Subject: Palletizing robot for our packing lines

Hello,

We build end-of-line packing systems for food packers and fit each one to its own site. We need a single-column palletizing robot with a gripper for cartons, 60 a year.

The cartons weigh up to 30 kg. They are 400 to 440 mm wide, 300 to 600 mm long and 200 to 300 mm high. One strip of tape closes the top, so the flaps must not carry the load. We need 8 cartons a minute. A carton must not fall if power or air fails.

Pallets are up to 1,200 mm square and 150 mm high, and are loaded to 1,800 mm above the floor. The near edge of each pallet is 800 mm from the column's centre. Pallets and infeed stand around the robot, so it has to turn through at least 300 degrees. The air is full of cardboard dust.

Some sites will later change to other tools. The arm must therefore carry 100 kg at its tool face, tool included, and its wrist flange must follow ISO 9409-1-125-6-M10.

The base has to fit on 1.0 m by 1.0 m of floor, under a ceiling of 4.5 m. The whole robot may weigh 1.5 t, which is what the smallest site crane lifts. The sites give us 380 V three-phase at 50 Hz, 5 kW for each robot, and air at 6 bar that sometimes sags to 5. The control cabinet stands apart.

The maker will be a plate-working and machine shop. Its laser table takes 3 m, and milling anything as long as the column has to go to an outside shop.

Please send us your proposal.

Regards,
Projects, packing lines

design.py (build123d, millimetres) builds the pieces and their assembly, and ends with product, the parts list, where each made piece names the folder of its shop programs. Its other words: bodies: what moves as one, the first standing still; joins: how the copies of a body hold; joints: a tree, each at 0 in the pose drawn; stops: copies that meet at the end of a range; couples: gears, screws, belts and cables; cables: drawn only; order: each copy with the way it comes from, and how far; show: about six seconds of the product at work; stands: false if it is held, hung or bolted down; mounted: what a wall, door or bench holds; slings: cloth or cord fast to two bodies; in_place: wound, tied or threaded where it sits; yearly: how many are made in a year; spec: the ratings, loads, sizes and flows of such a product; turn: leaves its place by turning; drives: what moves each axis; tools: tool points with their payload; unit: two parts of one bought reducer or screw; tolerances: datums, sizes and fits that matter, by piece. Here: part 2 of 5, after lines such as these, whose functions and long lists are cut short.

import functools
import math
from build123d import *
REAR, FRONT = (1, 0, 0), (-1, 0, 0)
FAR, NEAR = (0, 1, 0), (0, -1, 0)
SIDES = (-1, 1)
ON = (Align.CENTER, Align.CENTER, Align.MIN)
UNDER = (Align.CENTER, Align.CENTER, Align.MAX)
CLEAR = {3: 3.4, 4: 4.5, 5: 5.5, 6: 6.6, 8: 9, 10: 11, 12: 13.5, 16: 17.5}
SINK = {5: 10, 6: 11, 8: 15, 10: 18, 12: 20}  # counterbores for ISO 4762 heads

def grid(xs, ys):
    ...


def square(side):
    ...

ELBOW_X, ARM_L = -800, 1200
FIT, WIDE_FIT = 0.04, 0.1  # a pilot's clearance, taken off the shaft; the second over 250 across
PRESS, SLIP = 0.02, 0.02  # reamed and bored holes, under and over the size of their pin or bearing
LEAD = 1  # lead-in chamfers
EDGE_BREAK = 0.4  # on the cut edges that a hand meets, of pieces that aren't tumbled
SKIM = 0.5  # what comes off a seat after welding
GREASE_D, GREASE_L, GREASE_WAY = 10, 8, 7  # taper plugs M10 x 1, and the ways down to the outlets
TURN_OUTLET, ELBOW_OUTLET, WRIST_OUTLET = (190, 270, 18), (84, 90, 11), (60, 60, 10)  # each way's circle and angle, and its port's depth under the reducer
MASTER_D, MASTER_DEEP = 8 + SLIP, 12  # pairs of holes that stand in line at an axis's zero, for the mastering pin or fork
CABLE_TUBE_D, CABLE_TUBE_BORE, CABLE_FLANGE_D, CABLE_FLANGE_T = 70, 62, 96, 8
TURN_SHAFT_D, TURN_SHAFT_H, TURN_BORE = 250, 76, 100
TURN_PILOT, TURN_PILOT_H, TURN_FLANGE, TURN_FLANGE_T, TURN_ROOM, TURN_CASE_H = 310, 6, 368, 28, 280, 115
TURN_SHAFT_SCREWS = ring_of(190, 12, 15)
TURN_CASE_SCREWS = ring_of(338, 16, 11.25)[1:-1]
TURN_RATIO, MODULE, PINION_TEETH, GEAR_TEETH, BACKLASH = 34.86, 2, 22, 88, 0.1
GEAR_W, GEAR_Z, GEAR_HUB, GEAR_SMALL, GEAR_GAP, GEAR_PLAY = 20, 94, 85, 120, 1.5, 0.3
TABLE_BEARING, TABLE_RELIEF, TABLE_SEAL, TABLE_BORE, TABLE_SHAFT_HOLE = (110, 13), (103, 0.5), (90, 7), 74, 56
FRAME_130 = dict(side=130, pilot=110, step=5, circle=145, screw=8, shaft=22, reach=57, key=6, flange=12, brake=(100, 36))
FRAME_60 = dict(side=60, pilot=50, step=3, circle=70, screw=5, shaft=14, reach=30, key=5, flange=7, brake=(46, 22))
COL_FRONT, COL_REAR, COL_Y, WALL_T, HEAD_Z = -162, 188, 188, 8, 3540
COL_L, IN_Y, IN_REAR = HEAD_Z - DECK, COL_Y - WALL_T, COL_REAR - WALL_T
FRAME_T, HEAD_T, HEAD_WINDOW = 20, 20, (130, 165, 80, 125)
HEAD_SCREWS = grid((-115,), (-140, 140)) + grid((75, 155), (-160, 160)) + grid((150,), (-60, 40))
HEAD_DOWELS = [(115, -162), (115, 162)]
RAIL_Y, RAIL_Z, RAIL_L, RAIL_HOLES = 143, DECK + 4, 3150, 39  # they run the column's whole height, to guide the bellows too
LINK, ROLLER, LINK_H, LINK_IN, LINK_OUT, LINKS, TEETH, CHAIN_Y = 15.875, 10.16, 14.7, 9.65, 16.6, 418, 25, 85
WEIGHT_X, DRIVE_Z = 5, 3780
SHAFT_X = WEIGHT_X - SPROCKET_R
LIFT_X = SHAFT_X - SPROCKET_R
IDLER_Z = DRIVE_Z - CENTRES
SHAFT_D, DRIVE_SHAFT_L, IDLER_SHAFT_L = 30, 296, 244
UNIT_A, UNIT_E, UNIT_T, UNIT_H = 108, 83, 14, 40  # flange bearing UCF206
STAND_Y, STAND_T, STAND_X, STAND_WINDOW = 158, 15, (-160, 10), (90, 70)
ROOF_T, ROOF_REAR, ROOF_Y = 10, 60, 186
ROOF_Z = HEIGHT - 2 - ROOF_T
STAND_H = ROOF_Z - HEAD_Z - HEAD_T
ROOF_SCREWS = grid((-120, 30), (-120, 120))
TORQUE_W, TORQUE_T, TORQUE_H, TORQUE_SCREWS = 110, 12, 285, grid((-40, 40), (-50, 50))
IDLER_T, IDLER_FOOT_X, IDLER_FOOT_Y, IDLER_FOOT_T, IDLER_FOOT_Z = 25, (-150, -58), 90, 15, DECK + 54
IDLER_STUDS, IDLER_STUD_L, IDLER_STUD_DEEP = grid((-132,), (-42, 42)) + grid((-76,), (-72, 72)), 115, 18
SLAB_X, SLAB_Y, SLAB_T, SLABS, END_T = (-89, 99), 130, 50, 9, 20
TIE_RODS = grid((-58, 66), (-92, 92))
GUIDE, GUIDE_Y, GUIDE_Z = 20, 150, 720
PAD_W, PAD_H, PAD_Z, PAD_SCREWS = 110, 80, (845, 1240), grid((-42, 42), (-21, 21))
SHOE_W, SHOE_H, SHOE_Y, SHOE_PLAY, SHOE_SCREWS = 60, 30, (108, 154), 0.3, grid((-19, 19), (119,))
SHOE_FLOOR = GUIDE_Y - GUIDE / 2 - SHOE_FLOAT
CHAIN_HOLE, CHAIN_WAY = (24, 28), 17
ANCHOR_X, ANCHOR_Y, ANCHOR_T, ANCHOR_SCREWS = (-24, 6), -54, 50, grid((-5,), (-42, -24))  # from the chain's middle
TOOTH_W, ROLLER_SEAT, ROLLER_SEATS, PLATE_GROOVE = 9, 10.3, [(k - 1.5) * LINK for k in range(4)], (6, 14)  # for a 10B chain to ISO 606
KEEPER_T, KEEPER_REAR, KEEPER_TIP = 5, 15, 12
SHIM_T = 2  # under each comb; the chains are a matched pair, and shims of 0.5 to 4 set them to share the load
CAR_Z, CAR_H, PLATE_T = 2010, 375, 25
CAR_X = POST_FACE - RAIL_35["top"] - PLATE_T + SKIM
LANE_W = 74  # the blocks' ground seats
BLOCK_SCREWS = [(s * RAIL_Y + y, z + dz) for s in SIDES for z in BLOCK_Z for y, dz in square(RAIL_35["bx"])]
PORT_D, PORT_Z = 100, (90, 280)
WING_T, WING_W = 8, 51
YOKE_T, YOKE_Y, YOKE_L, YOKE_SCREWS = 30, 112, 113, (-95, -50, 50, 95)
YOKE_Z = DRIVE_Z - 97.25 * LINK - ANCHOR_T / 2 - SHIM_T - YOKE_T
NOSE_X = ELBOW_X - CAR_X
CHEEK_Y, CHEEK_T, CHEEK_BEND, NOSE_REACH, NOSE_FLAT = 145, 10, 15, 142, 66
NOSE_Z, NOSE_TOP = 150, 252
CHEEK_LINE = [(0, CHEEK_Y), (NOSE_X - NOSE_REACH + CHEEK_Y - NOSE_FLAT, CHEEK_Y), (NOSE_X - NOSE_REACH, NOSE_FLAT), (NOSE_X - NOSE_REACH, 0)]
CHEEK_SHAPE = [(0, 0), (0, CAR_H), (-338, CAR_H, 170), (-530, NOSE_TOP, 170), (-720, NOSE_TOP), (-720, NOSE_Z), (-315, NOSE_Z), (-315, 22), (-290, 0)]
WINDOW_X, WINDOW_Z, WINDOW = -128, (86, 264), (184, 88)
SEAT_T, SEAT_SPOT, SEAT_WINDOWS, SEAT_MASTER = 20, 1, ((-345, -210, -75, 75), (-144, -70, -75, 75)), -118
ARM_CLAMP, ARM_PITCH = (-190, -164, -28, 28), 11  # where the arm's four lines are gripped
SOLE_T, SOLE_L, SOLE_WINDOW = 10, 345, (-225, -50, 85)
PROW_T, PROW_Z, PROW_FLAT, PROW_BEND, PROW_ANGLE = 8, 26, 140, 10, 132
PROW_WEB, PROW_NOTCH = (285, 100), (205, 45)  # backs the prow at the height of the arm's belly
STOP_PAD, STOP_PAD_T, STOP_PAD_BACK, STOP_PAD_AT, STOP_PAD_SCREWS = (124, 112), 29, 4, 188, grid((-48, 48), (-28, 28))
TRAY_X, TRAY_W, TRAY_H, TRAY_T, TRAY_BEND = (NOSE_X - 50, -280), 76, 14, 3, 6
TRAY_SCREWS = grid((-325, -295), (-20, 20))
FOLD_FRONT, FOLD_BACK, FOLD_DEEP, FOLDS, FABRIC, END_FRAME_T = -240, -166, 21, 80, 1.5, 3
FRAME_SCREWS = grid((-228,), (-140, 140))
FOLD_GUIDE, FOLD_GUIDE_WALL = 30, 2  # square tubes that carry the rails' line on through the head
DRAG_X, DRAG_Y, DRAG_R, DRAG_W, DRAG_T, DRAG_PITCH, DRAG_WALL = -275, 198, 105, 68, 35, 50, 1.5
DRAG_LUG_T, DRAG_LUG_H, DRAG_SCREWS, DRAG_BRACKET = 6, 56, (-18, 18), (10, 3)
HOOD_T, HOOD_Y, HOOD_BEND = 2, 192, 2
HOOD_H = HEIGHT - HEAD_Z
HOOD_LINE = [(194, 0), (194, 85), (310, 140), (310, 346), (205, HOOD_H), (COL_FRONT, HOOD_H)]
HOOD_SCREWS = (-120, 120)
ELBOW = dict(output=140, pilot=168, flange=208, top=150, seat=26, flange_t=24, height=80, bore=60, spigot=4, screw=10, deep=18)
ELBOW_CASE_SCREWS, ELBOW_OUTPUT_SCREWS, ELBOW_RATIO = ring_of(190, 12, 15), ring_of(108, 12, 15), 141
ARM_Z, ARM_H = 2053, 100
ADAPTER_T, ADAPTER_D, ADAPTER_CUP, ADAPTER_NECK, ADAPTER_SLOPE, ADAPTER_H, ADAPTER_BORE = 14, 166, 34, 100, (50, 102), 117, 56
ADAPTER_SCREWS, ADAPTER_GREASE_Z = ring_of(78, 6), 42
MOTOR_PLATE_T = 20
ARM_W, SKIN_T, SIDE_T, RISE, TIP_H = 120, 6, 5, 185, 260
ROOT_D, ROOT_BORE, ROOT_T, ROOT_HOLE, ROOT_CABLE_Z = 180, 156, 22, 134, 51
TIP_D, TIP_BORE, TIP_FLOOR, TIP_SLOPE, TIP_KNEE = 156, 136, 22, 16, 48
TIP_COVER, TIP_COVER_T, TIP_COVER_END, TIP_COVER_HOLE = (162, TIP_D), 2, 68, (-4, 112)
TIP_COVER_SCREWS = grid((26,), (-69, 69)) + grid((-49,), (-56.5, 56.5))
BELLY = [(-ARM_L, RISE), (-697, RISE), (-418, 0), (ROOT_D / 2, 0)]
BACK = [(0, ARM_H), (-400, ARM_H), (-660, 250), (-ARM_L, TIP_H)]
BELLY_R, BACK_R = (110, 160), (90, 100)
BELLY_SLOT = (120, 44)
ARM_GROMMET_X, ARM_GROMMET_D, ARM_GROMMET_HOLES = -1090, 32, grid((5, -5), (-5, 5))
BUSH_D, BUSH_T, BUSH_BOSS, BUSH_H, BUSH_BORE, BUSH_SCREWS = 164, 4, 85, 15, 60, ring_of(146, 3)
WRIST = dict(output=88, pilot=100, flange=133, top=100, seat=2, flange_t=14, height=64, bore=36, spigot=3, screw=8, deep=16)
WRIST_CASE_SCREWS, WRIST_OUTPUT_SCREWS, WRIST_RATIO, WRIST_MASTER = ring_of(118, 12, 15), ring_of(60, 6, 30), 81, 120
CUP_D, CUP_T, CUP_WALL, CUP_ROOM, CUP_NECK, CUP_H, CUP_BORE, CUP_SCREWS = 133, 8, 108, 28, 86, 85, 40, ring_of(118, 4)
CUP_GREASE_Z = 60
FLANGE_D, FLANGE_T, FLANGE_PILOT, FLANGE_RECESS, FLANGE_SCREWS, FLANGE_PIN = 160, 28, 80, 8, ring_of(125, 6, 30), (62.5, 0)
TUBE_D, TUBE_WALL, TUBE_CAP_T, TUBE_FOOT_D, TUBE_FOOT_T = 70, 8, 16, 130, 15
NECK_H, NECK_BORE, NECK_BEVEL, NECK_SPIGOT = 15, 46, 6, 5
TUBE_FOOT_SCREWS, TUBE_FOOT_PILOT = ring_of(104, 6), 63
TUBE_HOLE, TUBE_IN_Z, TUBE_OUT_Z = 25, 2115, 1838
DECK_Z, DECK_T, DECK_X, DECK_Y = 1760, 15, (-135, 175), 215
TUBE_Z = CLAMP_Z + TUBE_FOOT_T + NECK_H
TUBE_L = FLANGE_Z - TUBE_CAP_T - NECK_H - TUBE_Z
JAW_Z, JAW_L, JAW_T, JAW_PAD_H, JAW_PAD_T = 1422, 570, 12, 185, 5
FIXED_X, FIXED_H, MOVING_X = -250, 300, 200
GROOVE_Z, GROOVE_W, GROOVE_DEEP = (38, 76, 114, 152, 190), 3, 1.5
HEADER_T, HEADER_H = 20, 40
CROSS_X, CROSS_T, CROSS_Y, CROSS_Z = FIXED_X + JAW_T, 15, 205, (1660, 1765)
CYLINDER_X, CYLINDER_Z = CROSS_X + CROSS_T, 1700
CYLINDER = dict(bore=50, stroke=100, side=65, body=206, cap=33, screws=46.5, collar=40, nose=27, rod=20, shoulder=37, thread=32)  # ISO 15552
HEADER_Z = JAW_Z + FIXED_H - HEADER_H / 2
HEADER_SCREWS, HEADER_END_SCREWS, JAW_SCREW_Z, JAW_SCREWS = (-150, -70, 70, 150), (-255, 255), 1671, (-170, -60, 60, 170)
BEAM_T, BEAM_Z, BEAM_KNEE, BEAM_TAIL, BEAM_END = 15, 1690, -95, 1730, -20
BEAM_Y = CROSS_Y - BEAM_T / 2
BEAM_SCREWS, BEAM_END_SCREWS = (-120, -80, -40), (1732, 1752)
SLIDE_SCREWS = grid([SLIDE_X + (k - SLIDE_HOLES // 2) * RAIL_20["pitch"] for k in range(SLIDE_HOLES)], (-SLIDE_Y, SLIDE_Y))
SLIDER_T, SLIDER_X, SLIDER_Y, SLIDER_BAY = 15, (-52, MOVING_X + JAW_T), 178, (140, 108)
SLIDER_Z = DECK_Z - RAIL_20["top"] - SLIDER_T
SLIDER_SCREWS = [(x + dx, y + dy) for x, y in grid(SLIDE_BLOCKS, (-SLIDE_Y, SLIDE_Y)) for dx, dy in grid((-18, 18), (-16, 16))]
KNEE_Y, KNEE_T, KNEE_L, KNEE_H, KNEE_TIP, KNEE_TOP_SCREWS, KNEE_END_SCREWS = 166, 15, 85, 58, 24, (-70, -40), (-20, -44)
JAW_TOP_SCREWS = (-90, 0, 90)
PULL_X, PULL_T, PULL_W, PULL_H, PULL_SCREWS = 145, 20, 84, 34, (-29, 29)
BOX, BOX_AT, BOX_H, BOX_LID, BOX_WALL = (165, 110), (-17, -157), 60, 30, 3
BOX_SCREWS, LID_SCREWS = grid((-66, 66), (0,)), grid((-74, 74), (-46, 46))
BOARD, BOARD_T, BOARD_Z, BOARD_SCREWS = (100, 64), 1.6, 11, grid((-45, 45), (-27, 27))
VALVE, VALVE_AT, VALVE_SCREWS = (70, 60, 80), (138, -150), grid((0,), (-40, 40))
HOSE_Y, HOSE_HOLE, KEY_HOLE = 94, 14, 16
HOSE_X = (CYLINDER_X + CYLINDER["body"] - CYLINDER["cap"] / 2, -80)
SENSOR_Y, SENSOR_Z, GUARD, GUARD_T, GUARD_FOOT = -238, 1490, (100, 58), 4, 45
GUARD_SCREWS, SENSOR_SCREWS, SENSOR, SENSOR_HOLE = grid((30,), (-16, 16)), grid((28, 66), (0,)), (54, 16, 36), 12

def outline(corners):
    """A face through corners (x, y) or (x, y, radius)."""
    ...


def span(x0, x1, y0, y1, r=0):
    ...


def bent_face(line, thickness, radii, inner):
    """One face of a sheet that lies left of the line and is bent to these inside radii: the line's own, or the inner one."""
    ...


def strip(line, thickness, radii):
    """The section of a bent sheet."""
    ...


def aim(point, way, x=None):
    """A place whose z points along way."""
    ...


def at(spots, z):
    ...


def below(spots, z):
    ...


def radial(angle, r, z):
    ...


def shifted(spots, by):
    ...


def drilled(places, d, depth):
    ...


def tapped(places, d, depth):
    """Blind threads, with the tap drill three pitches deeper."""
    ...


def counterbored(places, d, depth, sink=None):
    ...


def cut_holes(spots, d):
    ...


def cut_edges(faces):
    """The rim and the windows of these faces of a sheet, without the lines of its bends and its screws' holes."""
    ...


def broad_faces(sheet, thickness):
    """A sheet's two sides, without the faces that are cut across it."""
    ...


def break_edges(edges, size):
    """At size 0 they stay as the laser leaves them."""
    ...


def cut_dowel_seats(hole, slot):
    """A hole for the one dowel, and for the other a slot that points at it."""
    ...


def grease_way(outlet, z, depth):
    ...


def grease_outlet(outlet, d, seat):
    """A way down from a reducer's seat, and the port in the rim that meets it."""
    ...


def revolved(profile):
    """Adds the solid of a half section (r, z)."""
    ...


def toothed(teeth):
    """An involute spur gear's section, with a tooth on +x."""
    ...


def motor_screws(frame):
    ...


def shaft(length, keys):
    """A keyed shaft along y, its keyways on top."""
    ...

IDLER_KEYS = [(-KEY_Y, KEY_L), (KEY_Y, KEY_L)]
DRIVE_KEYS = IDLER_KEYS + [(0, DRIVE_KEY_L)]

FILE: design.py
def make_drive_shaft():
    return shaft(DRIVE_SHAFT_L, DRIVE_KEYS)


def make_idler_shaft():
    return shaft(IDLER_SHAFT_L, IDLER_KEYS)


def make_idler_foot():
    with BuildPart() as foot:
        with BuildSketch():
            add(span(*IDLER_FOOT_X, -IDLER_FOOT_Y, IDLER_FOOT_Y, 8))
            cut_holes(IDLER_STUDS, CLEAR[12])
        extrude(amount=IDLER_FOOT_T)
    return foot.part


def make_idler_stand():
    """The idler's two bearings are bolted through it, back to back."""
    z, half = IDLER_Z - IDLER_FOOT_Z - IDLER_FOOT_T, UNIT_A / 2 + 6
    x0, x1 = IDLER_FOOT_X[0] + 15, IDLER_FOOT_X[1] - 8
    with BuildPart() as stand:
        with BuildSketch():
            add(outline([(x0, 0), (x1, 0), (x1, z - 130), (SHAFT_X + half, z - half - 10), (SHAFT_X + half, z + half + 10, 10), (SHAFT_X - half, z + half + 10, 10), (SHAFT_X - half, z - half), (x0, z - 130)]))
            with Locations((SHAFT_X, z)):
                cut_holes([(0, 0)], SHAFT_D + 10)
                cut_holes(square(UNIT_E), CLEAR[10])
        extrude(amount=IDLER_T)
    return stand.part


def make_head_plate():
    with BuildPart() as plate:
        with BuildSketch():
            add(span(COL_FRONT, HOOD_LINE[0][0] - HOOD_T, -COL_Y, COL_Y))
            with Locations(*grid((LIFT_X, WEIGHT_X), (-CHAIN_Y, CHAIN_Y))):
                RectangleRounded(CHAIN_HOLE[0] + 8, CHAIN_HOLE[1] + 8, 6, mode=Mode.SUBTRACT)
            add(span(*HEAD_WINDOW, 8), mode=Mode.SUBTRACT)
            cut_holes(HEAD_SCREWS, CLEAR[12])
            cut_dowel_seats(*HEAD_DOWELS)
            cut_holes(GUIDE_TOPS, CLEAR[8])
        extrude(amount=HEAD_T)
        tapped([aim((HOOD_LINE[0][0] - HOOD_T, y, HEAD_T / 2), REAR) for y in HOOD_SCREWS], 6, 13)
    return plate.part


GUIDE_TOPS = grid((WEIGHT_X,), (-GUIDE_Y, GUIDE_Y))
STAND_FOOT = -62


def make_head_stand():
    z = DRIVE_Z - HEAD_Z - HEAD_T
    x0, x1 = STAND_X
    with BuildPart() as stand:
        with BuildSketch():
            add(outline([(x0, 0), (STAND_FOOT, 0), (STAND_FOOT, 60), (x1, z - UNIT_A / 2 - 20), (x1, STAND_H), (x0, STAND_H)]))
            with Locations((SHAFT_X, z)):
                cut_holes([(0, 0)], SHAFT_D + 10)
                cut_holes(square(UNIT_E), CLEAR[10])
            with Locations(((x0 + x1) / 2, STAND_H - STAND_WINDOW[1])):
                RectangleRounded(*STAND_WINDOW, 15, mode=Mode.SUBTRACT)
        extrude(amount=STAND_T)
    return stand.part


def make_torque_plate():
    with BuildPart() as plate:
        with BuildSketch():
            add(outline([(-TORQUE_W / 2, 0), (TORQUE_W / 2, 0), (TORQUE_W / 2, TORQUE_H, 10), (-TORQUE_W / 2, TORQUE_H, 10)]))
            with Locations((0, DRIVE_Z - HEAD_Z - HEAD_T)):
                cut_holes(TORQUE_SCREWS, CLEAR[8])
        extrude(amount=TORQUE_T)
    return plate.part


def make_head_roof(edge=EDGE_BREAK):
    with BuildPart() as roof:
        with BuildSketch():
            add(span(FOLD_FRONT, ROOF_REAR, -ROOF_Y, ROOF_Y, 2))
            cut_holes(ROOF_SCREWS, 6)
            cut_holes(FRAME_SCREWS, 5)
        extrude(amount=ROOF_T)
        break_edges(cut_edges(broad_faces(roof, ROOF_T)), edge)
    return roof.part


def make_bellows_guide():
    with BuildPart() as guide:
        with BuildSketch():
            RectangleRounded(FOLD_GUIDE, FOLD_GUIDE, 2 * FOLD_GUIDE_WALL)
            offset(amount=-FOLD_GUIDE_WALL, mode=Mode.SUBTRACT)
        extrude(amount=ROOF_Z - HEAD_Z)
    return guide.part


def make_head_cover_back(edge=EDGE_BREAK):
    with BuildPart() as back:
        with BuildSketch(Plane.XZ):
            add(strip(HOOD_LINE, HOOD_T, [HOOD_BEND] * 4))
        extrude(amount=HOOD_Y - HOOD_T, both=True)
        drilled(at(ROOF_SCREWS, HOOD_H), CLEAR[6], HOOD_T)
        drilled([aim((HOOD_LINE[0][0], y, HEAD_T / 2), REAR) for y in HOOD_SCREWS], CLEAR[6], HOOD_T)
        with BuildSketch(Plane.YZ.offset(HOOD_LINE[2][0])):  # vents behind the motor
            with Locations((0, (HOOD_LINE[2][1] + HOOD_LINE[3][1]) / 2)):
                with GridLocations(130, 18, 2, 8):
                    SlotOverall(100, 6)
        extrude(amount=-HOOD_T, mode=Mode.SUBTRACT)
        outside = broad_faces(back, HOOD_T).filter_by(lambda face: face.normal_at().dot(face.center() - Vector(0, 0, HOOD_H / 2)) > 0)
        break_edges(cut_edges(outside).filter_by(lambda e: abs(e.center().Y) < HOOD_Y - 2 * HOOD_T), edge)  # the ends and the vents; the sides are welded
    return back.part


def make_head_cover_side(edge=EDGE_BREAK):
    with BuildPart() as side:
        with BuildSketch():
            add(outline(bent_face(HOOD_LINE, HOOD_T, [HOOD_BEND] * 4, False) + [(COL_FRONT, 0)]))
        extrude(amount=HOOD_T)
        break_edges(cut_edges(broad_faces(side, HOOD_T)), edge)
    return side.part


# ---- Counterweight; x from the chains' rear runs
def weight_section(rod_hole):
    add(span(*SLAB_X, -SLAB_Y, SLAB_Y, 8))
    cut_holes(TIE_RODS, rod_hole)


def make_weight_slab():
    with BuildPart() as slab:
        with BuildSketch():
            weight_section(20)
            for s in SIDES:  # open slots, so that the chains can be laid in from the side
                add(span(-CHAIN_HOLE[0], CHAIN_HOLE[0], s * (CHAIN_Y - CHAIN_HOLE[1]), s * (SLAB_Y + 20), 10), mode=Mode.SUBTRACT)
        extrude(amount=SLAB_T)
    return slab.part


def anchor_screws(x):
    return [(x + dx, s * (CHAIN_Y + y)) for s in SIDES for dx, y in ANCHOR_SCREWS]


def make_weight_end_plate():
    with BuildPart() as plate:
        with BuildSketch():
            weight_section(CLEAR[16])
            with Locations((0, -CHAIN_Y), (0, CHAIN_Y)):
                RectangleRounded(CHAIN_WAY, CHAIN_HOLE[1], 4, mode=Mode.SUBTRACT)
            cut_holes(anchor_screws(0), 8)
            cut_holes([(x, s * y) for s in SIDES for x, y in SHOE_SCREWS], 6)
        extrude(amount=END_T)
    return plate.part


def make_guide_shoe():
    with BuildPart() as shoe:
        with BuildSketch():
            add(span(-SHOE_W / 2, SHOE_W / 2, *SHOE_Y))
            with Locations((0, SHOE_FLOOR)):
                Rectangle(GUIDE + 2 * SHOE_PLAY, GUIDE, align=(Align.CENTER, Align.MIN), mode=Mode.SUBTRACT)
            cut_holes(SHOE_SCREWS, CLEAR[6])
        extrude(amount=SHOE_H)
    return shoe.part


GUIDE_L = HEAD_Z - GUIDE_Z


def make_guide_bar():
    with BuildPart() as bar:
        Box(GUIDE, GUIDE, GUIDE_L, align=ON)
        tapped([Pos(0, 0, GUIDE_L)], 8, 18)
    return bar.part


def make_guide_pad():
    with BuildPart() as pad:
        with BuildSketch():
            RectangleRounded(PAD_W, PAD_H, 5)
            cut_holes(PAD_SCREWS, 8)
        extrude(amount=IN_Y - GUIDE_Y - GUIDE / 2)
    return pad.part


def make_chain_anchor():
    """A comb: three teeth stand between the chain's rollers, and a groove takes its link plates."""
    with BuildPart() as anchor:
        with BuildSketch():
            add(span(*ANCHOR_X, ANCHOR_Y, TOOTH_W / 2))
            add(span(ANCHOR_X[1] - PLATE_GROOVE[1], ANCHOR_X[1], -TOOTH_W / 2 - PLATE_GROOVE[0], -TOOTH_W / 2), mode=Mode.SUBTRACT)
            cut_holes(ANCHOR_SCREWS, CLEAR[8])
        extrude(amount=ANCHOR_T / 2, both=True)
        with BuildSketch(Plane.XZ):
            with Locations(*grid((ANCHOR_X[1],), ROLLER_SEATS)):
                SlotCenterToCenter(2 * ANCHOR_X[1], ROLLER_SEAT)
        extrude(amount=TOOTH_W / 2, both=True, mode=Mode.SUBTRACT)
    return anchor.part


def make_anchor_shim():
    """It slides in under the comb when its screws are slack."""
    with BuildPart() as shim:
        with BuildSketch():
            add(span(*ANCHOR_X, ANCHOR_Y, -CHAIN_HOLE[1] / 2))
            with Locations(*shifted(ANCHOR_SCREWS, (ANCHOR_X[1], 0))):
                SlotCenterToCenter(2 * ANCHOR_X[1], CLEAR[8], mode=Mode.SUBTRACT)
        extrude(amount=SHIM_T)
    return shim.part


def make_chain_keeper():
    """A fork over the comb; with the slot in the plate below, it keeps the chain in the teeth."""
    with BuildPart() as keeper:
        with BuildSketch():
            add(span(ANCHOR_X[0], KEEPER_REAR, ANCHOR_Y, KEEPER_TIP, 2))
            add(span(-CHAIN_WAY / 2, CHAIN_WAY / 2, -KEEPER_TIP, 2 * KEEPER_TIP, 3), mode=Mode.SUBTRACT)
            cut_holes(ANCHOR_SCREWS, CLEAR[8])
        extrude(amount=KEEPER_T)
    return keeper.part


# ---- Carriage
def make_carriage_plate(edge=EDGE_BREAK):
    with BuildPart() as plate:
        with BuildSketch():
            add(span(-COL_Y, COL_Y, 0, CAR_H))
            cut_holes(grid((0,), PORT_Z), PORT_D)
            cut_holes(BLOCK_SCREWS, CLEAR[8])
            cut_holes(grid(YOKE_SCREWS, (YOKE_Z + YOKE_T / 2 - CAR_Z,)), CLEAR[10])
        extrude(amount=PLATE_T)
        break_edges(plate.faces().sort_by(Axis.Z)[0].outer_wire().edges(), edge)
        with Locations(*at(grid((-RAIL_Y, RAIL_Y), (CAR_H / 2,)), PLATE_T)):
            Box(LANE_W, CAR_H, SKIM, align=UNDER, mode=Mode.SUBTRACT)
        tapped([aim((y, z, x - CAR_X), way) for x, y in FRAME_SCREWS for z, way in ((0, NEAR), (CAR_H, FAR))], 5, 10)
    return plate.part


def make_carriage_wing(edge=EDGE_BREAK):
    with BuildPart() as wing:
        with BuildSketch():
            add(span(0, WING_W, 0, CAR_H))
        extrude(amount=WING_T)
        break_edges(cut_edges(broad_faces(wing, WING_T)).filter_by(lambda e: e.center().X > 1), edge)  # its root is welded
    return wing.part


YOKE_X = CAR_X + PLATE_T


def make_chain_yoke():
    with BuildPart() as yoke:
        with BuildSketch():
            add(span(0, YOKE_L, -YOKE_Y, YOKE_Y))
            for s in SIDES:
                add(span(LIFT_X - YOKE_X - CHAIN_WAY / 2, LIFT_X - YOKE_X + CHAIN_WAY / 2, s * (CHAIN_Y - CHAIN_HOLE[1] / 2), s * (YOKE_Y + 10), 5), mode=Mode.SUBTRACT)
            cut_holes(anchor_screws(LIFT_X - YOKE_X), 8)
        extrude(amount=YOKE_T)
        tapped([aim((0, y, YOKE_T / 2), FRONT) for y in YOKE_SCREWS], 10, 24)
    return yoke.part


def make_far_cheek(edge=EDGE_BREAK):
    with BuildPart() as cheek:
        with BuildSketch():
            add(strip(CHEEK_LINE, CHEEK_T, [CHEEK_BEND] * 2))
        extrude(amount=CAR_H)
        with BuildSketch(Plane.XZ):
            add(outline(CHEEK_SHAPE))
            with Locations(*grid((WINDOW_X,), WINDOW_Z)):
                RectangleRounded(*WINDOW, 10, mode=Mode.SUBTRACT)
        extrude(amount=-2 * CHEEK_Y, mode=Mode.INTERSECT)
        break_edges(cut_edges(broad_faces(cheek, CHEEK_T)).filter_by(lambda e: e.center().X < -1 and e.center().Y > 1), edge)  # both ends are welded
    return cheek.part


def make_near_cheek(edge=EDGE_BREAK):
    with BuildPart() as cheek:
        add(make_far_cheek(edge))
        mirror(about=Plane.XZ, mode=Mode.REPLACE)
    return cheek.part


def make_elbow_seat(edge=EDGE_BREAK):
    half = bent_face(CHEEK_LINE, CHEEK_T, [CHEEK_BEND] * 2, True)[:-1]
    with BuildPart() as seat:
        with BuildSketch():
            add(outline(half + [(c[0], -c[1], *c[2:]) for c in half[::-1]]))
            for window in SEAT_WINDOWS:
                add(span(*window, 25), mode=Mode.SUBTRACT)
            add(span(*ARM_CLAMP, 8), mode=Mode.SUBTRACT)
            with Locations((NOSE_X, 0)):
                cut_holes([(0, 0)], ELBOW["pilot"])
                cut_holes(ELBOW_CASE_SCREWS, 10)
                cut_holes([(SEAT_MASTER, 0)], MASTER_D)
        extrude(amount=SEAT_T)
        break_edges(cut_edges(broad_faces(seat, SEAT_T)).filter_by(lambda e: any(span(*window).is_inside((e.center().X, e.center().Y, 0)) for window in SEAT_WINDOWS)), edge)
        drilled([Pos(NOSE_X, 0, SEAT_T)], ELBOW["flange"] + 4, SEAT_SPOT)
        chamfer([e for e in seat.edges().filter_by(GeomType.CIRCLE) if round(2 * e.radius) == ELBOW["pilot"] and e.center().Z > 1], LEAD)
    return seat.part


def make_carriage_sole(edge=EDGE_BREAK):
    y = CHEEK_Y - CHEEK_T
    with BuildPart() as sole:
        with BuildSketch():
            add(outline([(0, -y), (0, y), (35 - SOLE_L, y), (-SOLE_L, y - 35), (-SOLE_L, 35 - y), (35 - SOLE_L, -y)]))
            add(span(SOLE_WINDOW[0], SOLE_WINDOW[1], -SOLE_WINDOW[2], SOLE_WINDOW[2], 25), mode=Mode.SUBTRACT)
            cut_holes(TRAY_SCREWS, 5)
        extrude(amount=SOLE_T)
        break_edges(cut_edges(broad_faces(sole, SOLE_T)).filter_by(lambda e: e.center().X < -1 and abs(e.center().Y) < y - 1), edge)  # its root and sides are welded
    return sole.part


def along_stop(side, run, out=0, z=0):
    """A place on the prow's flank, about the elbow's axis: run along the folded arm, facing it."""
    a, off = math.radians(180 - PROW_ANGLE), ARM_W / 2 + STOP_PAD_T - out
    return aim((run * math.cos(a) + off * math.sin(a), side * (run * math.sin(a) - off * math.cos(a)), z), (-math.sin(a), side * math.cos(a), 0), (math.cos(a), side * math.sin(a), 0))


def prow_line():
    a, off = math.radians(180 - PROW_ANGLE), ARM_W / 2 + STOP_PAD_T
    knee, end = (PROW_FLAT - off * math.sin(a)) / math.cos(a), (CHEEK_Y - CHEEK_T + off * math.cos(a)) / math.sin(a)
    return [tuple(along_stop(s, run).position)[:2] for s, run in ((1, end), (1, knee), (-1, knee), (-1, end))]


STOP_PAD_Z = (NOSE_Z - PROW_Z) / 2


def make_carriage_prow():
    with BuildPart() as prow:
        with BuildSketch():
            add(strip(prow_line(), PROW_T, [PROW_BEND] * 2))
        extrude(amount=NOSE_Z - PROW_Z)
        drilled([along_stop(s, STOP_PAD_AT, z=STOP_PAD_Z) * Pos(x, y) for s in SIDES for x, y in STOP_PAD_SCREWS], 6, PROW_T)
    return prow.part


def make_prow_web():
    inside = bent_face(prow_line(), PROW_T, [PROW_BEND] * 2, True)
    half = [PROW_NOTCH, PROW_WEB, (PROW_WEB[0], CHEEK_Y - CHEEK_T), (inside[0][0] + PROW_T, CHEEK_Y - CHEEK_T)]
    with BuildPart() as web:
        with BuildSketch():
            add(outline(half + inside + [(x, -y) for x, y in half[::-1]]))
        extrude(amount=PROW_T)
    return web.part


def make_elbow_stop_pad():
    with BuildPart() as pad:
        with BuildSketch():
            RectangleRounded(*STOP_PAD, 4)
        extrude(amount=STOP_PAD_T)
        drilled(at(STOP_PAD_SCREWS, STOP_PAD_T), CLEAR[6], STOP_PAD_T)
        drilled(at(STOP_PAD_SCREWS, STOP_PAD_T), 12, STOP_PAD_T - STOP_PAD_BACK)
    return pad.part


TRAY_LINE = [(-TRAY_W / 2, TRAY_H), (-TRAY_W / 2, 0), (TRAY_W / 2, 0), (TRAY_W / 2, TRAY_H)]


def make_cable_tray(edge=EDGE_BREAK):
    with BuildPart() as tray:
        with BuildSketch(Plane.YZ.offset(TRAY_X[0])):
            add(strip(TRAY_LINE, TRAY_T, [TRAY_BEND] * 2))
        extrude(amount=TRAY_X[1] - TRAY_X[0])
        break_edges(cut_edges(broad_faces(tray, TRAY_T)), edge)
        drilled(at(TRAY_SCREWS, TRAY_T), CLEAR[5], TRAY_T)
    return tray.part


DRAG_MID = DRAG_Y + DRAG_W / 2


def drag_lug(root):
    with BuildPart() as lug:
        with BuildSketch():
            add(outline([(root - DRAG_MID, 0), (DRAG_W / 2, 0, 5), (DRAG_W / 2, DRAG_LUG_H, 5), (root - DRAG_MID, DRAG_LUG_H)]))
            cut_holes(grid(DRAG_SCREWS, (DRAG_LUG_H / 2,)), CLEAR[6])
        extrude(amount=DRAG_LUG_T)
    return lug.part


def make_moving_chain_lug():
    return drag_lug(CHEEK_Y)


def make_fixed_chain_lug():
    return drag_lug(COL_Y)


def make_bellows_frame(edge=EDGE_BREAK):
    with BuildPart() as frame:
        with BuildSketch():
            add(span(FOLD_FRONT, FOLD_BACK, -COL_Y, COL_Y))
            add(span(FOLD_FRONT + FOLD_DEEP + 2, 0, FOLD_DEEP + 4 - COL_Y, COL_Y - FOLD_DEEP - 4, 3), mode=Mode.SUBTRACT)
            cut_holes(FRAME_SCREWS, CLEAR[5])
        extrude(amount=END_FRAME_T)
        break_edges(cut_edges(broad_faces(frame, END_FRAME_T)).filter_by(lambda e: e.center().X < FOLD_FRONT + 1 or abs(e.center().Y) > COL_Y - 1), edge)
    return frame.part


# ---- A3 and the arm
ADAPTER_PROFILE = [(ELBOW["top"] / 2 + LEAD, 0), (ELBOW["flange"] / 2, 0), (ELBOW["flange"] / 2, ADAPTER_T), (ADAPTER_D / 2, ADAPTER_T), (ADAPTER_D / 2, ADAPTER_SLOPE[0]),
                   (ADAPTER_NECK / 2, ADAPTER_SLOPE[1]), (ADAPTER_NECK / 2, ADAPTER_H), ((ADAPTER_BORE + 8 - FIT) / 2, ADAPTER_H), ((ADAPTER_BORE + 8 - FIT) / 2, ADAPTER_H + 3),
                   (ADAPTER_BORE / 2 + 3, ADAPTER_H + 4), (ADAPTER_BORE / 2, ADAPTER_H + 4), (ADAPTER_BORE / 2, ADAPTER_SLOPE[1] - 10), (ELBOW["top"] / 2, ADAPTER_CUP), (ELBOW["top"] / 2, LEAD)]


ADAPTER_GREASE = aim((ADAPTER_D / 2, 0, ADAPTER_GREASE_Z), REAR)


def make_elbow_adapter():
    with BuildPart() as adapter:
        revolved(ADAPTER_PROFILE)
        drilled(at(ELBOW_CASE_SCREWS, ADAPTER_T), CLEAR[10], ADAPTER_T)
        tapped(at(ADAPTER_SCREWS, ADAPTER_H), 6, 15)
        drilled([ADAPTER_GREASE], GREASE_D, ADAPTER_D / 2)
    return adapter.part


def make_elbow_motor_plate():
    with BuildPart() as plate:
        with BuildSketch():
            Rectangle(FRAME_130["side"], FRAME_130["side"])
            cut_holes([(0, 0)], ADAPTER_BORE + 8)
            cut_holes(motor_screws(FRAME_130), 8)
        extrude(amount=MOTOR_PLATE_T)
        drilled([Pos(0, 0, MOTOR_PLATE_T)], FRAME_130["pilot"], FRAME_130["step"] + 1)
        chamfer([e for e in plate.edges().filter_by(GeomType.CIRCLE).group_by(Axis.Z)[-1] if e.radius > 50], LEAD)
        drilled(at(ADAPTER_SCREWS, MOTOR_PLATE_T), CLEAR[6], MOTOR_PLATE_T)
        drilled(at(ADAPTER_SCREWS, MOTOR_PLATE_T - FRAME_130["step"] - 1), SINK[6], 6)
    return plate.part


ROOT_H = ARM_H - SKIN_T
ROOT_PROFILE = [(ROOT_BORE / 2, 0), (ROOT_D / 2, 0), (ROOT_D / 2, ROOT_H - LEAD), (ROOT_D / 2 - LEAD, ROOT_H), ((ELBOW["bore"] - FIT) / 2, ROOT_H), ((ELBOW["bore"] - FIT) / 2, ROOT_H + ELBOW["spigot"] - LEAD),
                (ELBOW["bore"] / 2 - LEAD, ROOT_H + ELBOW["spigot"]), (20, ROOT_H + ELBOW["spigot"]), (20, ROOT_H - ROOT_T), (ROOT_BORE / 2, ROOT_H - ROOT_T)]


def make_arm_root():
    with BuildPart() as root:
        revolved(ROOT_PROFILE)
        drilled(at(ELBOW_OUTPUT_SCREWS, ROOT_H), CLEAR[10], ROOT_T)
        drilled([aim((-ROOT_D / 2, 0, ROOT_CABLE_Z - SKIN_T), FRONT)], 45, 30)
        grease_outlet(ELBOW_OUTLET, ROOT_D, ROOT_H)
    return root.part


TIP_TOP = TIP_H - RISE
TIP_RIM = Pos(0, 0, TIP_TOP - TIP_KNEE * math.tan(math.radians(TIP_SLOPE))) * Rot(0, -TIP_SLOPE, 0)
TIP_PROFILE = [(WRIST["pilot"] / 2 + LEAD, 0), (TIP_D / 2 - LEAD, 0), (TIP_D / 2, LEAD), (TIP_D / 2, TIP_TOP), (TIP_BORE / 2, TIP_TOP), (TIP_BORE / 2, TIP_FLOOR), (WRIST["pilot"] / 2, TIP_FLOOR), (WRIST["pilot"] / 2, LEAD)]


def make_arm_tip():
    with BuildPart() as tip:
        revolved(TIP_PROFILE)
        with BuildSketch(Plane.XZ):
            add(outline([(TIP_KNEE, TIP_TOP), (TIP_KNEE - TIP_D, TIP_TOP), (TIP_KNEE - TIP_D, TIP_TOP - TIP_D * math.tan(math.radians(TIP_SLOPE)))]))
        extrude(amount=TIP_D, both=True, mode=Mode.SUBTRACT)
        drilled(at(WRIST_CASE_SCREWS + CUP_SCREWS, TIP_FLOOR), 5, TIP_FLOOR)
        tapped([TIP_RIM * place for place in at(TIP_COVER_SCREWS, 0)], 3, 7)
        drilled([radial(WRIST_MASTER, TIP_D / 2, TIP_FLOOR / 2)], MASTER_D, MASTER_DEEP)
    return tip.part


def make_tip_cover():
    """It lies on the tip's sloping rim, round the wrist motor's adapter."""
    with BuildPart() as cover:
        with BuildSketch():
            SlotOverall(*TIP_COVER)
            add(span(TIP_COVER_END, TIP_D, -TIP_D, TIP_D), mode=Mode.SUBTRACT)
            cut_holes([(TIP_COVER_HOLE[0], 0)], TIP_COVER_HOLE[1])
            cut_holes(TIP_COVER_SCREWS, CLEAR[3])
        extrude(amount=TIP_COVER_T)
    return cover.part


def make_arm_belly(edge=EDGE_BREAK):
    (x0, z0), (x1, z1) = BELLY[1:3]
    with BuildPart() as skin:
        with BuildSketch(Plane.XZ):
            add(strip(BELLY, SKIN_T, BELLY_R))
        extrude(amount=ROOT_D, both=True)
        with BuildSketch():
            add(span(-ARM_L, 0, -ARM_W / 2, ARM_W / 2))
            Circle(ROOT_D / 2 - 0.01)
            cut_holes([(-ARM_L, 0)], TIP_D)
            cut_holes([(0, 0)], ROOT_HOLE)
            cut_holes(BUSH_SCREWS, 5)
        extrude(amount=TIP_H, mode=Mode.INTERSECT)
        with BuildSketch(Plane(origin=((x0 + x1) / 2, 0, (z0 + z1) / 2), x_dir=(x1 - x0, 0, z1 - z0), z_dir=(z0 - z1, 0, x1 - x0))):  # hand hole for the cables
            SlotOverall(*BELLY_SLOT)
        extrude(amount=SKIN_T, mode=Mode.SUBTRACT)
        outside = broad_faces(skin, SKIN_T).filter_by(lambda face: face.normal_at().Z < 0)
        break_edges(cut_edges(outside).filter_by(lambda e: e.center().X > TIP_D - ARM_L and not e.is_closed), edge)  # but for the seams at the tip and under the bush
    return skin.part


def on_back(x):
    """A place on the outer length of the arm's back."""
    (x0, z0), (x1, z1) = BACK[2:]
    return aim((x, 0, z0 + (z1 - z0) * (x - x0) / (x1 - x0)), (z1 - z0, 0, x0 - x1), (x0 - x1, 0, z0 - z1))


def make_arm_back(edge=EDGE_BREAK):
    with BuildPart() as skin:
        with BuildSketch(Plane.XZ):
            add(strip(BACK, SKIN_T, BACK_R))
        extrude(amount=ARM_W / 2, both=True)
        outside = broad_faces(skin, SKIN_T).filter_by(lambda face: face.normal_at().Z > 0)
        break_edges(cut_edges(outside).filter_by(Axis.Y, reverse=True), edge)
        drilled([Pos(0, 0, ARM_H)], ROOT_D, SKIN_T)
        drilled([on_back(-ARM_L)], TIP_D + 0.4, SKIN_T)
        drilled([Pos(SEAT_MASTER, 0, ARM_H)], MASTER_D, SKIN_T)
    return skin.part


SIDE_GROMMET = (ARM_GROMMET_X, (RISE + TIP_H) / 2)


def arm_side(holes):
    y = ARM_W / 2 - SIDE_T
    with BuildPart() as side:
        with BuildSketch():
            add(outline(bent_face(BELLY, SKIN_T, BELLY_R, True) + bent_face(BACK, SKIN_T, BACK_R, True)))
            add(span(math.sqrt(TIP_D ** 2 / 4 - y * y) - ARM_L, -math.sqrt(ROOT_D ** 2 / 4 - y * y), 0, TIP_H), mode=Mode.INTERSECT)
            if holes:
                cut_holes(holes, ARM_GROMMET_D)
        extrude(amount=SIDE_T)
    return side.part


def make_near_arm_side():
    return arm_side([])


def make_far_arm_side():
    return arm_side([SIDE_GROMMET])  # the tool's cable and hose leave here


BUSH_PROFILE = [(BUSH_BORE / 2 + 3, -BUSH_H), (BUSH_BOSS / 2, -BUSH_H), (BUSH_BOSS / 2, -BUSH_T), (BUSH_D / 2, -BUSH_T), (BUSH_D / 2, 0), (BUSH_BORE / 2 + 3, 0), (BUSH_BORE / 2, -3), (BUSH_BORE / 2, 3 - BUSH_H)]


def make_cable_bush():
    with BuildPart() as bush:
        revolved(BUSH_PROFILE)
        drilled(at(BUSH_SCREWS, 0), CLEAR[5], BUSH_T)
    return bush.part


# ---- A4 and the wrist tube
CUP_PROFILE = [(WRIST["top"] / 2 + LEAD, 0), (CUP_D / 2 - EDGE_BREAK, 0), (CUP_D / 2, EDGE_BREAK), (CUP_D / 2, CUP_T - EDGE_BREAK), (CUP_D / 2 - EDGE_BREAK, CUP_T),
               (CUP_WALL / 2, CUP_T), (CUP_WALL / 2, CUP_ROOM + 4), (CUP_NECK / 2, CUP_ROOM + 14), (CUP_NECK / 2, CUP_H - EDGE_BREAK), (CUP_NECK / 2 - EDGE_BREAK, CUP_H),
               (FRAME_60["pilot"] / 2 + 0.5, CUP_H), (FRAME_60["pilot"] / 2, CUP_H - 0.5), (FRAME_60["pilot"] / 2, CUP_H - FRAME_60["step"] - 1), (CUP_BORE / 2, CUP_H - FRAME_60["step"] - 1),
               (CUP_BORE / 2, CUP_ROOM), (WRIST["top"] / 2, CUP_ROOM), (WRIST["top"] / 2, LEAD)]


CUP_GREASE = aim((-CUP_NECK / 2, 0, CUP_GREASE_Z), FRONT)


def make_wrist_adapter():
    with BuildPart() as adapter:
        revolved(CUP_PROFILE)
        drilled(at(CUP_SCREWS, CUP_T), CLEAR[5], CUP_T)
        tapped(at(motor_screws(FRAME_60), CUP_H), 5, 12)
        drilled([CUP_GREASE], GREASE_D, CUP_NECK / 2)
    return adapter.part


FLANGE_PROFILE = [(FLANGE_PILOT / 2 + LEAD, 0), (FLANGE_D / 2 - LEAD, 0), (FLANGE_D / 2, LEAD), (FLANGE_D / 2, FLANGE_T - LEAD), (FLANGE_D / 2 - LEAD, FLANGE_T), ((WRIST["bore"] - FIT) / 2, FLANGE_T),
                  ((WRIST["bore"] - FIT) / 2, FLANGE_T + WRIST["spigot"] - 0.5), (WRIST["bore"] / 2 - 0.5, FLANGE_T + WRIST["spigot"]), (12, FLANGE_T + WRIST["spigot"]), (12, FLANGE_RECESS),
                  (FLANGE_PILOT / 2, FLANGE_RECESS), (FLANGE_PILOT / 2, LEAD)]

def make_tool_flange():
    with BuildPart() as flange:
        revolved(FLANGE_PROFILE)
        counterbored(below(WRIST_OUTPUT_SCREWS, FLANGE_RECESS), 8, FLANGE_T - FLANGE_RECESS)
        drilled(at(FLANGE_SCREWS, FLANGE_T), 10, FLANGE_T)
        drilled(at([FLANGE_PIN], FLANGE_T), 10 - PRESS, FLANGE_T)
        drilled([radial(WRIST_MASTER, FLANGE_D / 2, FLANGE_T / 2)], MASTER_D, MASTER_DEEP)
        grease_outlet(WRIST_OUTLET, FLANGE_D, FLANGE_T)
    return flange.part


def tube_flange(d, thickness, pilot):
    """A flange's half section: its pilot points down, and the tube's neck up."""
    bore, neck, spigot, seam = NECK_BORE / 2, TUBE_D / 2, TUBE_D / 2 - TUBE_WALL - 0.2, thickness + NECK_H
    return [(bore, -5), (pilot / 2 - LEAD, -5), ((pilot - FIT) / 2, LEAD - 5), ((pilot - FIT) / 2, 0), (d / 2 - LEAD, 0), (d / 2, LEAD), (d / 2, thickness - LEAD), (d / 2 - LEAD, thickness),
            (neck, thickness), (neck, seam - NECK_BEVEL), (neck - NECK_BEVEL, seam), (spigot, seam), (spigot, seam + NECK_SPIGOT - LEAD), (spigot - LEAD, seam + NECK_SPIGOT), (bore, seam + NECK_SPIGOT)]


TUBE_CAP_PROFILE = tube_flange(FLANGE_D, TUBE_CAP_T, FLANGE_PILOT)
TUBE_FOOT_PROFILE = tube_flange(TUBE_FOOT_D, TUBE_FOOT_T, TUBE_FOOT_PILOT)


def make_tube_cap():
    with BuildPart() as cap:
        revolved(TUBE_CAP_PROFILE)
        drilled(at(FLANGE_SCREWS, TUBE_CAP_T), CLEAR[10], TUBE_CAP_T)
        drilled(at([FLANGE_PIN], TUBE_CAP_T), 10 + SLIP, TUBE_CAP_T)
    return cap.part


def make_tube_foot():
    with BuildPart() as foot:
        revolved(TUBE_FOOT_PROFILE)
        drilled(at(TUBE_FOOT_SCREWS, TUBE_FOOT_T), CLEAR[8], TUBE_FOOT_T)
    return foot.part


def make_wrist_tube():
    with BuildPart() as tube:
        Cylinder(TUBE_D / 2, TUBE_L, align=ON)
        Cylinder(TUBE_D / 2 - TUBE_WALL, TUBE_L, align=ON, mode=Mode.SUBTRACT)
        drilled([aim((0, TUBE_D / 2, TUBE_IN_Z - TUBE_Z), FAR)], TUBE_HOLE, TUBE_D)
        drilled([aim((0, -TUBE_D / 2, TUBE_OUT_Z - TUBE_Z), NEAR)], TUBE_HOLE, TUBE_D / 2)
    return tube.part


# ---- Clamp
DECK_SCREWS, HOSE_AT = grid(BEAM_SCREWS, (-BEAM_Y, BEAM_Y)), grid(HOSE_X, (HOSE_Y,))


def make_clamp_deck(edge=EDGE_BREAK):
    with BuildPart() as deck:
        with BuildSketch():
            add(span(*DECK_X, -DECK_Y, DECK_Y, 6))
            cut_holes([(0, 0)], TUBE_FOOT_PILOT)
            cut_holes(HOSE_AT, HOSE_HOLE)
            cut_holes(PULL_AT, KEY_HOLE)
            cut_holes(TUBE_FOOT_SCREWS, 8)
            cut_holes(SLIDE_SCREWS + shifted(VALVE_SCREWS, VALVE_AT), 5)
            cut_holes(shifted(BOX_SCREWS, BOX_AT), 4)
        extrude(amount=DECK_T)
        counterbored(at(DECK_SCREWS, DECK_T), 8, DECK_T, 8.5)
        faces = deck.faces().filter_by(Plane.XY).sort_by(SortBy.AREA)[-2:]
        break_edges([e for face in faces for wire in face.wires() if wire.length > 3 * HOSE_HOLE for e in wire.edges()], edge)  # all but the screws' holes
    return deck.part


def make_clamp_beam():
    """y from its lower edge."""
    top, tail = DECK_Z - BEAM_Z, BEAM_TAIL - BEAM_Z
    with BuildPart() as beam:
        with BuildSketch():
            add(outline([(CYLINDER_X, 0), (BEAM_KNEE, 0), (BEAM_KNEE, tail, 6), (BEAM_END, tail), (BEAM_END, top), (DECK_X[0] - 1, top), (DECK_X[0] - 1, CROSS_Z[1] - BEAM_Z), (CYLINDER_X, CROSS_Z[1] - BEAM_Z)]))
        extrude(amount=BEAM_T)
        tapped([aim((x, top, BEAM_T / 2), FAR) for x in BEAM_SCREWS], 8, 18)
        tapped([aim((CYLINDER_X, z - BEAM_Z, BEAM_T / 2), FRONT) for z in BEAM_END_SCREWS], 8, 18)
    return beam.part


CYLINDER_SCREWS = shifted(square(CYLINDER["screws"]), (0, CYLINDER_Z))


def make_cross_member(edge=EDGE_BREAK):
    """y from its lower edge; the cylinder stands on its upper face."""
    down = (0, -CROSS_Z[0])
    with BuildPart() as member:
        with BuildSketch():
            add(span(-CROSS_Y, CROSS_Y, 0, CROSS_Z[1] - CROSS_Z[0]))
            cut_holes(shifted([(0, CYLINDER_Z)], down), CYLINDER["collar"])
            cut_holes(shifted(grid(HEADER_SCREWS, (HEADER_Z,)) + grid(JAW_SCREWS, (JAW_SCREW_Z,)), down), 8)
            cut_holes(shifted(grid((-BEAM_Y, BEAM_Y), BEAM_END_SCREWS), down), CLEAR[8])
        extrude(amount=CROSS_T)
        break_edges(cut_edges(broad_faces(member, CROSS_T)), edge)
        counterbored(below(shifted(CYLINDER_SCREWS, down), 0), 8, CROSS_T, 8.5)
    return member.part


def make_fixed_jaw(edge=EDGE_BREAK):
    """The grooved outer face lies on z = 0."""
    with BuildPart() as jaw:
        with BuildSketch():
            add(span(-JAW_L / 2, JAW_L / 2, 0, FIXED_H, 3))
            cut_holes(grid(HEADER_SCREWS, (HEADER_Z - JAW_Z,)) + grid(JAW_SCREWS, (JAW_SCREW_Z - JAW_Z,)), CLEAR[8])
            cut_holes(grid(HEADER_END_SCREWS, (HEADER_Z - JAW_Z,)), 8)
        extrude(amount=JAW_T)
        break_edges(cut_edges(broad_faces(jaw, JAW_T)), edge)
        with Locations(*at(grid((0,), GROOVE_Z), 0)):
            Box(JAW_L, GROOVE_W, GROOVE_DEEP, align=ON, mode=Mode.SUBTRACT)
    return jaw.part


def make_jaw_header(edge=EDGE_BREAK):
    with BuildPart() as header:
        Box(JAW_L, HEADER_H, HEADER_T, align=ON)
        break_edges(cut_edges(header.faces().filter_by(Plane.XY)), edge)
        drilled(at(grid(HEADER_SCREWS + HEADER_END_SCREWS, (0,)), HEADER_T), CLEAR[8], HEADER_T)
    return header.part


MOVING_H = SLIDER_Z - JAW_Z
SENSOR_AT = (SENSOR_Y, SENSOR_Z - JAW_Z)
GUARD_Y = SENSOR_Y + SENSOR[1] / 2


def make_moving_jaw(edge=EDGE_BREAK):
    with BuildPart() as jaw:
        with BuildSketch():
            add(span(-JAW_L / 2, JAW_L / 2, 0, MOVING_H, 3))
            cut_holes(grid((-KNEE_Y, KNEE_Y), [MOVING_H + z for z in KNEE_END_SCREWS]), CLEAR[8])
            cut_holes([SENSOR_AT], SENSOR_HOLE)
            cut_holes(shifted(GUARD_SCREWS, (GUARD_Y, SENSOR_AT[1])), 5)
        extrude(amount=JAW_T)
        break_edges(cut_edges(broad_faces(jaw, JAW_T)), edge)
        tapped([aim((y, MOVING_H, JAW_T / 2), FAR) for y in JAW_TOP_SCREWS], 6, 16)
    return jaw.part


def make_jaw_pad():
    with BuildPart() as pad:
        with BuildSketch():
            add(span(-JAW_L / 2, JAW_L / 2, 0, JAW_PAD_H, 3))
            cut_holes([SENSOR_AT], SENSOR_HOLE)
        extrude(amount=JAW_PAD_T)
    return pad.part


KNEE_SCREWS = grid([MOVING_X + x for x in KNEE_TOP_SCREWS], (-KNEE_Y, KNEE_Y))
PULL_AT = grid((PULL_X + PULL_T / 2,), PULL_SCREWS)
JAW_TOP_AT = grid((MOVING_X + JAW_T / 2,), JAW_TOP_SCREWS)


def make_jaw_slider(edge=EDGE_BREAK):
    with BuildPart() as slider:
        with BuildSketch():
            add(span(*SLIDER_X, -SLIDER_Y, SLIDER_Y, 5))
            add(span(SLIDER_X[0] - 40, SLIDER_BAY[0], -SLIDER_BAY[1], SLIDER_BAY[1], 15), mode=Mode.SUBTRACT)
            cut_holes(SLIDER_SCREWS, CLEAR[5])
            cut_holes(KNEE_SCREWS + PULL_AT, CLEAR[8])
            cut_holes(JAW_TOP_AT, CLEAR[6])
        extrude(amount=SLIDER_T)
        break_edges(cut_edges(broad_faces(slider, SLIDER_T)), edge)
    return slider.part


def make_jaw_knee():
    """Its corner between slider and jaw is the origin."""
    with BuildPart() as knee:
        with BuildSketch():
            add(outline([(0, 0), (-KNEE_L, 0), (-KNEE_L, -KNEE_TIP), (-KNEE_TIP - 6, -KNEE_H), (0, -KNEE_H)]))
        extrude(amount=KNEE_T)
        tapped([aim((x, 0, KNEE_T / 2), FAR) for x in KNEE_TOP_SCREWS], 8, 20)
        tapped([aim((0, z, KNEE_T / 2), REAR) for z in KNEE_END_SCREWS], 8, 20)
    return knee.part


def make_pull_lug():
    """Its upper edge is y = 0."""
    with BuildPart() as lug:
        with BuildSketch():
            add(span(-PULL_W / 2, PULL_W / 2, -PULL_H, 0))
            cut_holes([(0, CYLINDER_Z - SLIDER_Z)], 16)
        extrude(amount=PULL_T)
        tapped([aim((y, 0, PULL_T / 2), FAR) for y in PULL_SCREWS], 8, 18)
    return lug.part


GUARD_LINE = [(0, GUARD_FOOT), (0, 0), (GUARD[0], 0)]


def make_sensor_bracket():
    with BuildPart() as bracket:
        with BuildSketch():
            add(strip(GUARD_LINE, GUARD_T, [GUARD_T]))
        extrude(amount=GUARD[1] / 2, both=True)
        drilled([aim((GUARD_T, y, z), REAR) for y, z in GUARD_SCREWS], CLEAR[5], GUARD_T)
        drilled([aim((x, GUARD_T, z), FAR) for x, z in SENSOR_SCREWS], 4, GUARD_T)
    return bracket.part


def make_clamp_board():
    with BuildPart() as board:
        with BuildSketch():
            Rectangle(*BOARD)
            cut_holes(BOARD_SCREWS, 3.2)
        extrude(amount=BOARD_T)
    return board.part


# ---- Bought units
def servo_housing(frame, length):
    """A servo motor's housing on z = 0, its shaft pointing down and its power plug toward +x."""
    side, flange = frame["side"], frame["flange"]
    with BuildPart() as housing:
        with BuildSketch():
            RectangleRounded(side, side, side / 14)
        extrude(amount=flange)
        with BuildSketch():
            Rectangle(side, side)
            with Locations(*square(side)):
                RectangleRounded(side * 0.39, side * 0.39, side / 12, mode=Mode.SUBTRACT)  # room for the screws and their key
        extrude(amount=length)
        Cylinder((frame["pilot"] - FIT) / 2, frame["step"], align=UNDER)
        with Locations((side / 2, 0, length - side * 0.2)):
            Box(side * 0.25, side * 0.26, side * 0.26)
        drilled([Pos(0, 0, length - flange)], side * 0.84, length - 2 * flange)
        drilled([Pos(0, 0, length)], frame["shaft"] + 6.2, length + frame["step"])
        drilled(at(motor_screws(frame), flange), CLEAR[frame["screw"]], flange)
    return housing.part


def stack_of(frame, length):
    return length - 2 * frame["flange"] - frame["brake"][1] - 10


def servo_stator(frame, length):
    with BuildPart() as stator:
        with BuildSketch(Plane.XY.offset(frame["flange"] + 3)):
            Circle(frame["side"] * 0.42)
            Circle(frame["side"] * 0.27, mode=Mode.SUBTRACT)
        extrude(amount=stack_of(frame, length))
    return stator.part


def servo_rotor(frame, length):
    r, key, reach, stack = frame["shaft"] / 2, frame["key"], frame["reach"], stack_of(frame, length)
    with BuildPart() as rotor:
        shoulder, low, magnets = -frame["step"] - 2, frame["flange"] + 3, frame["side"] * 0.27 - 0.7
        revolved([(0, -reach), (r - 1, -reach), (r - 0.005, 1 - reach), (r - 0.005, shoulder), (r + 3, shoulder), (r + 3, low), (magnets, low), (magnets, low + stack), (r + 3, low + stack),
                  (r + 3, length - 1), (5, length - 1), (5, length + 8), (0, length + 8)])
        with BuildSketch(Plane.YZ.offset(r - key / 2 - 0.5)):
            with Locations((0, -reach * 0.6)):
                SlotOverall(reach * 0.6, key - 0.02, rotation=90)
        extrude(amount=key)
        drilled(below([(0, 0)], -reach), frame["screw"], 2.2 * frame["screw"])
    return rotor.part


def servo_encoder(size):
    """The encoder in its cap, with its plug toward +x."""
    d, h = size
    with BuildPart() as cap:
        Cylinder(d / 2, h, align=ON)
        chamfer(cap.edges().group_by(Axis.Z)[-1], d / 30)
        with Locations((d / 2, 0, h / 2)):
            Box(d * 0.44, d * 0.24, h * 0.6)
        drilled(below([(0, 0)], 0), 10.2, 10)
    return cap.part


def servo_brake(frame, length):
    """The spring brake, against the housing's back wall."""
    with BuildPart() as brake:
        with BuildSketch(Plane.XY.offset(length - frame["flange"])):
            Circle(frame["brake"][0] / 2)
            Circle(frame["shaft"] / 2 + 3.2, mode=Mode.SUBTRACT)
        extrude(amount=-frame["brake"][1])
    return brake.part


def plug_outlet(size):
    return 0.8 * size[0], 0, size[1] - size[0] / 2


def angled_plug(size):
    """It stands on its socket; the cable leaves toward +x."""
    d, length = size
    with BuildPart() as plug:
        Cylinder(d / 2 - 2, length, align=ON)
        fillet(plug.edges().group_by(Axis.Z)[-1], d / 6)
        Cylinder(d / 2, 0.6 * d, align=ON)
        with Locations(aim(plug_outlet(size), REAR)):
            Cylinder(d / 2 - 4, plug_outlet(size)[0], align=UNDER)
    return plug.part


def ring(outer, inner, height):
    with BuildPart() as part:
        with BuildSketch():
            Circle(outer / 2)
            Circle(inner / 2, mode=Mode.SUBTRACT)
        extrude(amount=height)
    return part.part


def o_ring(bore, cord):
    with BuildPart() as part:
        Torus((bore + cord) / 2, cord / 2)
    return part.part


GEAR_WEB = 5
TURN_BEARING, TURN_BEARING_Z = (290, TURN_SHAFT_D + 0.1, 18), (14, 54)


def make_turn_reducer_shaft():
    with BuildPart() as carrier:
        Cylinder(TURN_SHAFT_D / 2, TURN_SHAFT_H, align=ON)
        drilled([Pos(0, 0, TURN_SHAFT_H)], TURN_BORE, TURN_SHAFT_H)
        drilled([Pos(0, 0, TURN_SHAFT_H)], *TABLE_BEARING)
        chamfer([e for e in carrier.edges().group_by(Axis.Z)[-1] if e.radius < TURN_BORE], LEAD)
        grease_way(TURN_OUTLET, TURN_SHAFT_H, TURN_SHAFT_H)
        counterbored(at(TURN_SHAFT_SCREWS, TURN_SHAFT_H), 12, TURN_SHAFT_H, 16)
        for z in TURN_BEARING_Z:  # the lips that hold the main bearings
            with Locations((0, 0, z + (TURN_BEARING[2] + 0.05 if z == TURN_BEARING_Z[1] else -2.05))):
                add(ring(TURN_SHAFT_D + 16, TURN_SHAFT_D - 2, 2))
    return carrier.part


def make_turn_reducer_case():
    top, r = TURN_CASE_H + TURN_PILOT_H - 0.5, (TURN_PILOT - WIDE_FIT) / 2
    with BuildPart() as case:
        revolved([(TURN_SHAFT_D / 2 + 0.3, 5), (r, 5), (r, TURN_CASE_H - TURN_FLANGE_T), (TURN_FLANGE / 2, TURN_CASE_H - TURN_FLANGE_T), (TURN_FLANGE / 2, TURN_CASE_H),
                  (r + 6, TURN_CASE_H), (r + 6, TURN_CASE_H - 2.4), (r + 2, TURN_CASE_H - 2.4), (r + 2, TURN_CASE_H), (r, TURN_CASE_H),
                  (r, top - LEAD), (r - LEAD, top), (TURN_ROOM / 2, top), (TURN_ROOM / 2, 11), (TURN_SHAFT_D / 2 + 0.3, 11)])
        for z in TURN_BEARING_Z:
            drilled([Pos(0, 0, z + TURN_BEARING[2])], TURN_BEARING[0], TURN_BEARING[2])
        drilled(at(TURN_CASE_SCREWS, TURN_CASE_H), 12, TURN_FLANGE_T)
    return case.part


# The centre gear stands on a bearing in the reducer's shaft, and a second one in the turntable steadies its top.
# Both are pressed on the gear, and slide into their seats against shoulders.
GEAR_BEARING_Z = (TURN_SHAFT_H - TABLE_BEARING[1], TURN_CASE_H + TURN_PILOT_H)


def gear_bearing_ring(seat, land, play):
    """A 6817's ring, from its seat to its land; the balls are drawn as a rib on the inner one, which runs in the outer one's race."""
    width, race = TABLE_BEARING[1], TABLE_BEARING[0] / 2 - 2.5 + play
    low, high = width / 2 - 3 - play, width / 2 + 3 + play
    with BuildPart() as part:
        revolved([(seat / 2, 0), (land / 2, 0), (land / 2, low), (race, low), (race, high), (land / 2, high), (land / 2, width), (seat / 2, width)])
    return part.part


def make_turn_reducer_gear():
    """The centre gear; its small wheel, which drives the cranks, is plain."""
    (low, high), journal, shoulder = GEAR_BEARING_Z, (GEAR_HUB + PRESS) / 2, GEAR_HUB / 2 + 3
    top, wheel = high + TABLE_BEARING[1] - 1, TURN_SHAFT_H + GEAR_GAP
    with BuildPart() as gear:
        with BuildSketch(Plane.XY.offset(GEAR_Z)):
            add(toothed(GEAR_TEETH))
        extrude(amount=GEAR_W)
        revolved([(0, low), (journal - LEAD, low), (journal, low + LEAD), (journal, TURN_SHAFT_H), (shoulder, TURN_SHAFT_H), (shoulder, wheel), (GEAR_SMALL / 2, wheel), (GEAR_SMALL / 2, GEAR_Z + 1),
                  (shoulder, GEAR_Z + 1), (shoulder, high), (journal, high), (journal, top - LEAD), (journal - LEAD, top), (0, top)])
        drilled([Pos(0, 0, top)], CABLE_TUBE_D + 3, top)
    return gear.part


def reducer_bearings(size):
    """Outer diameter, bore and width of a reducer's two main bearings, and their heights."""
    width = size["height"] / 8
    return (size["top"] - 8, size["output"] * 0.85 + 0.1, width), (size["height"] * 0.2, size["height"] * 0.75)
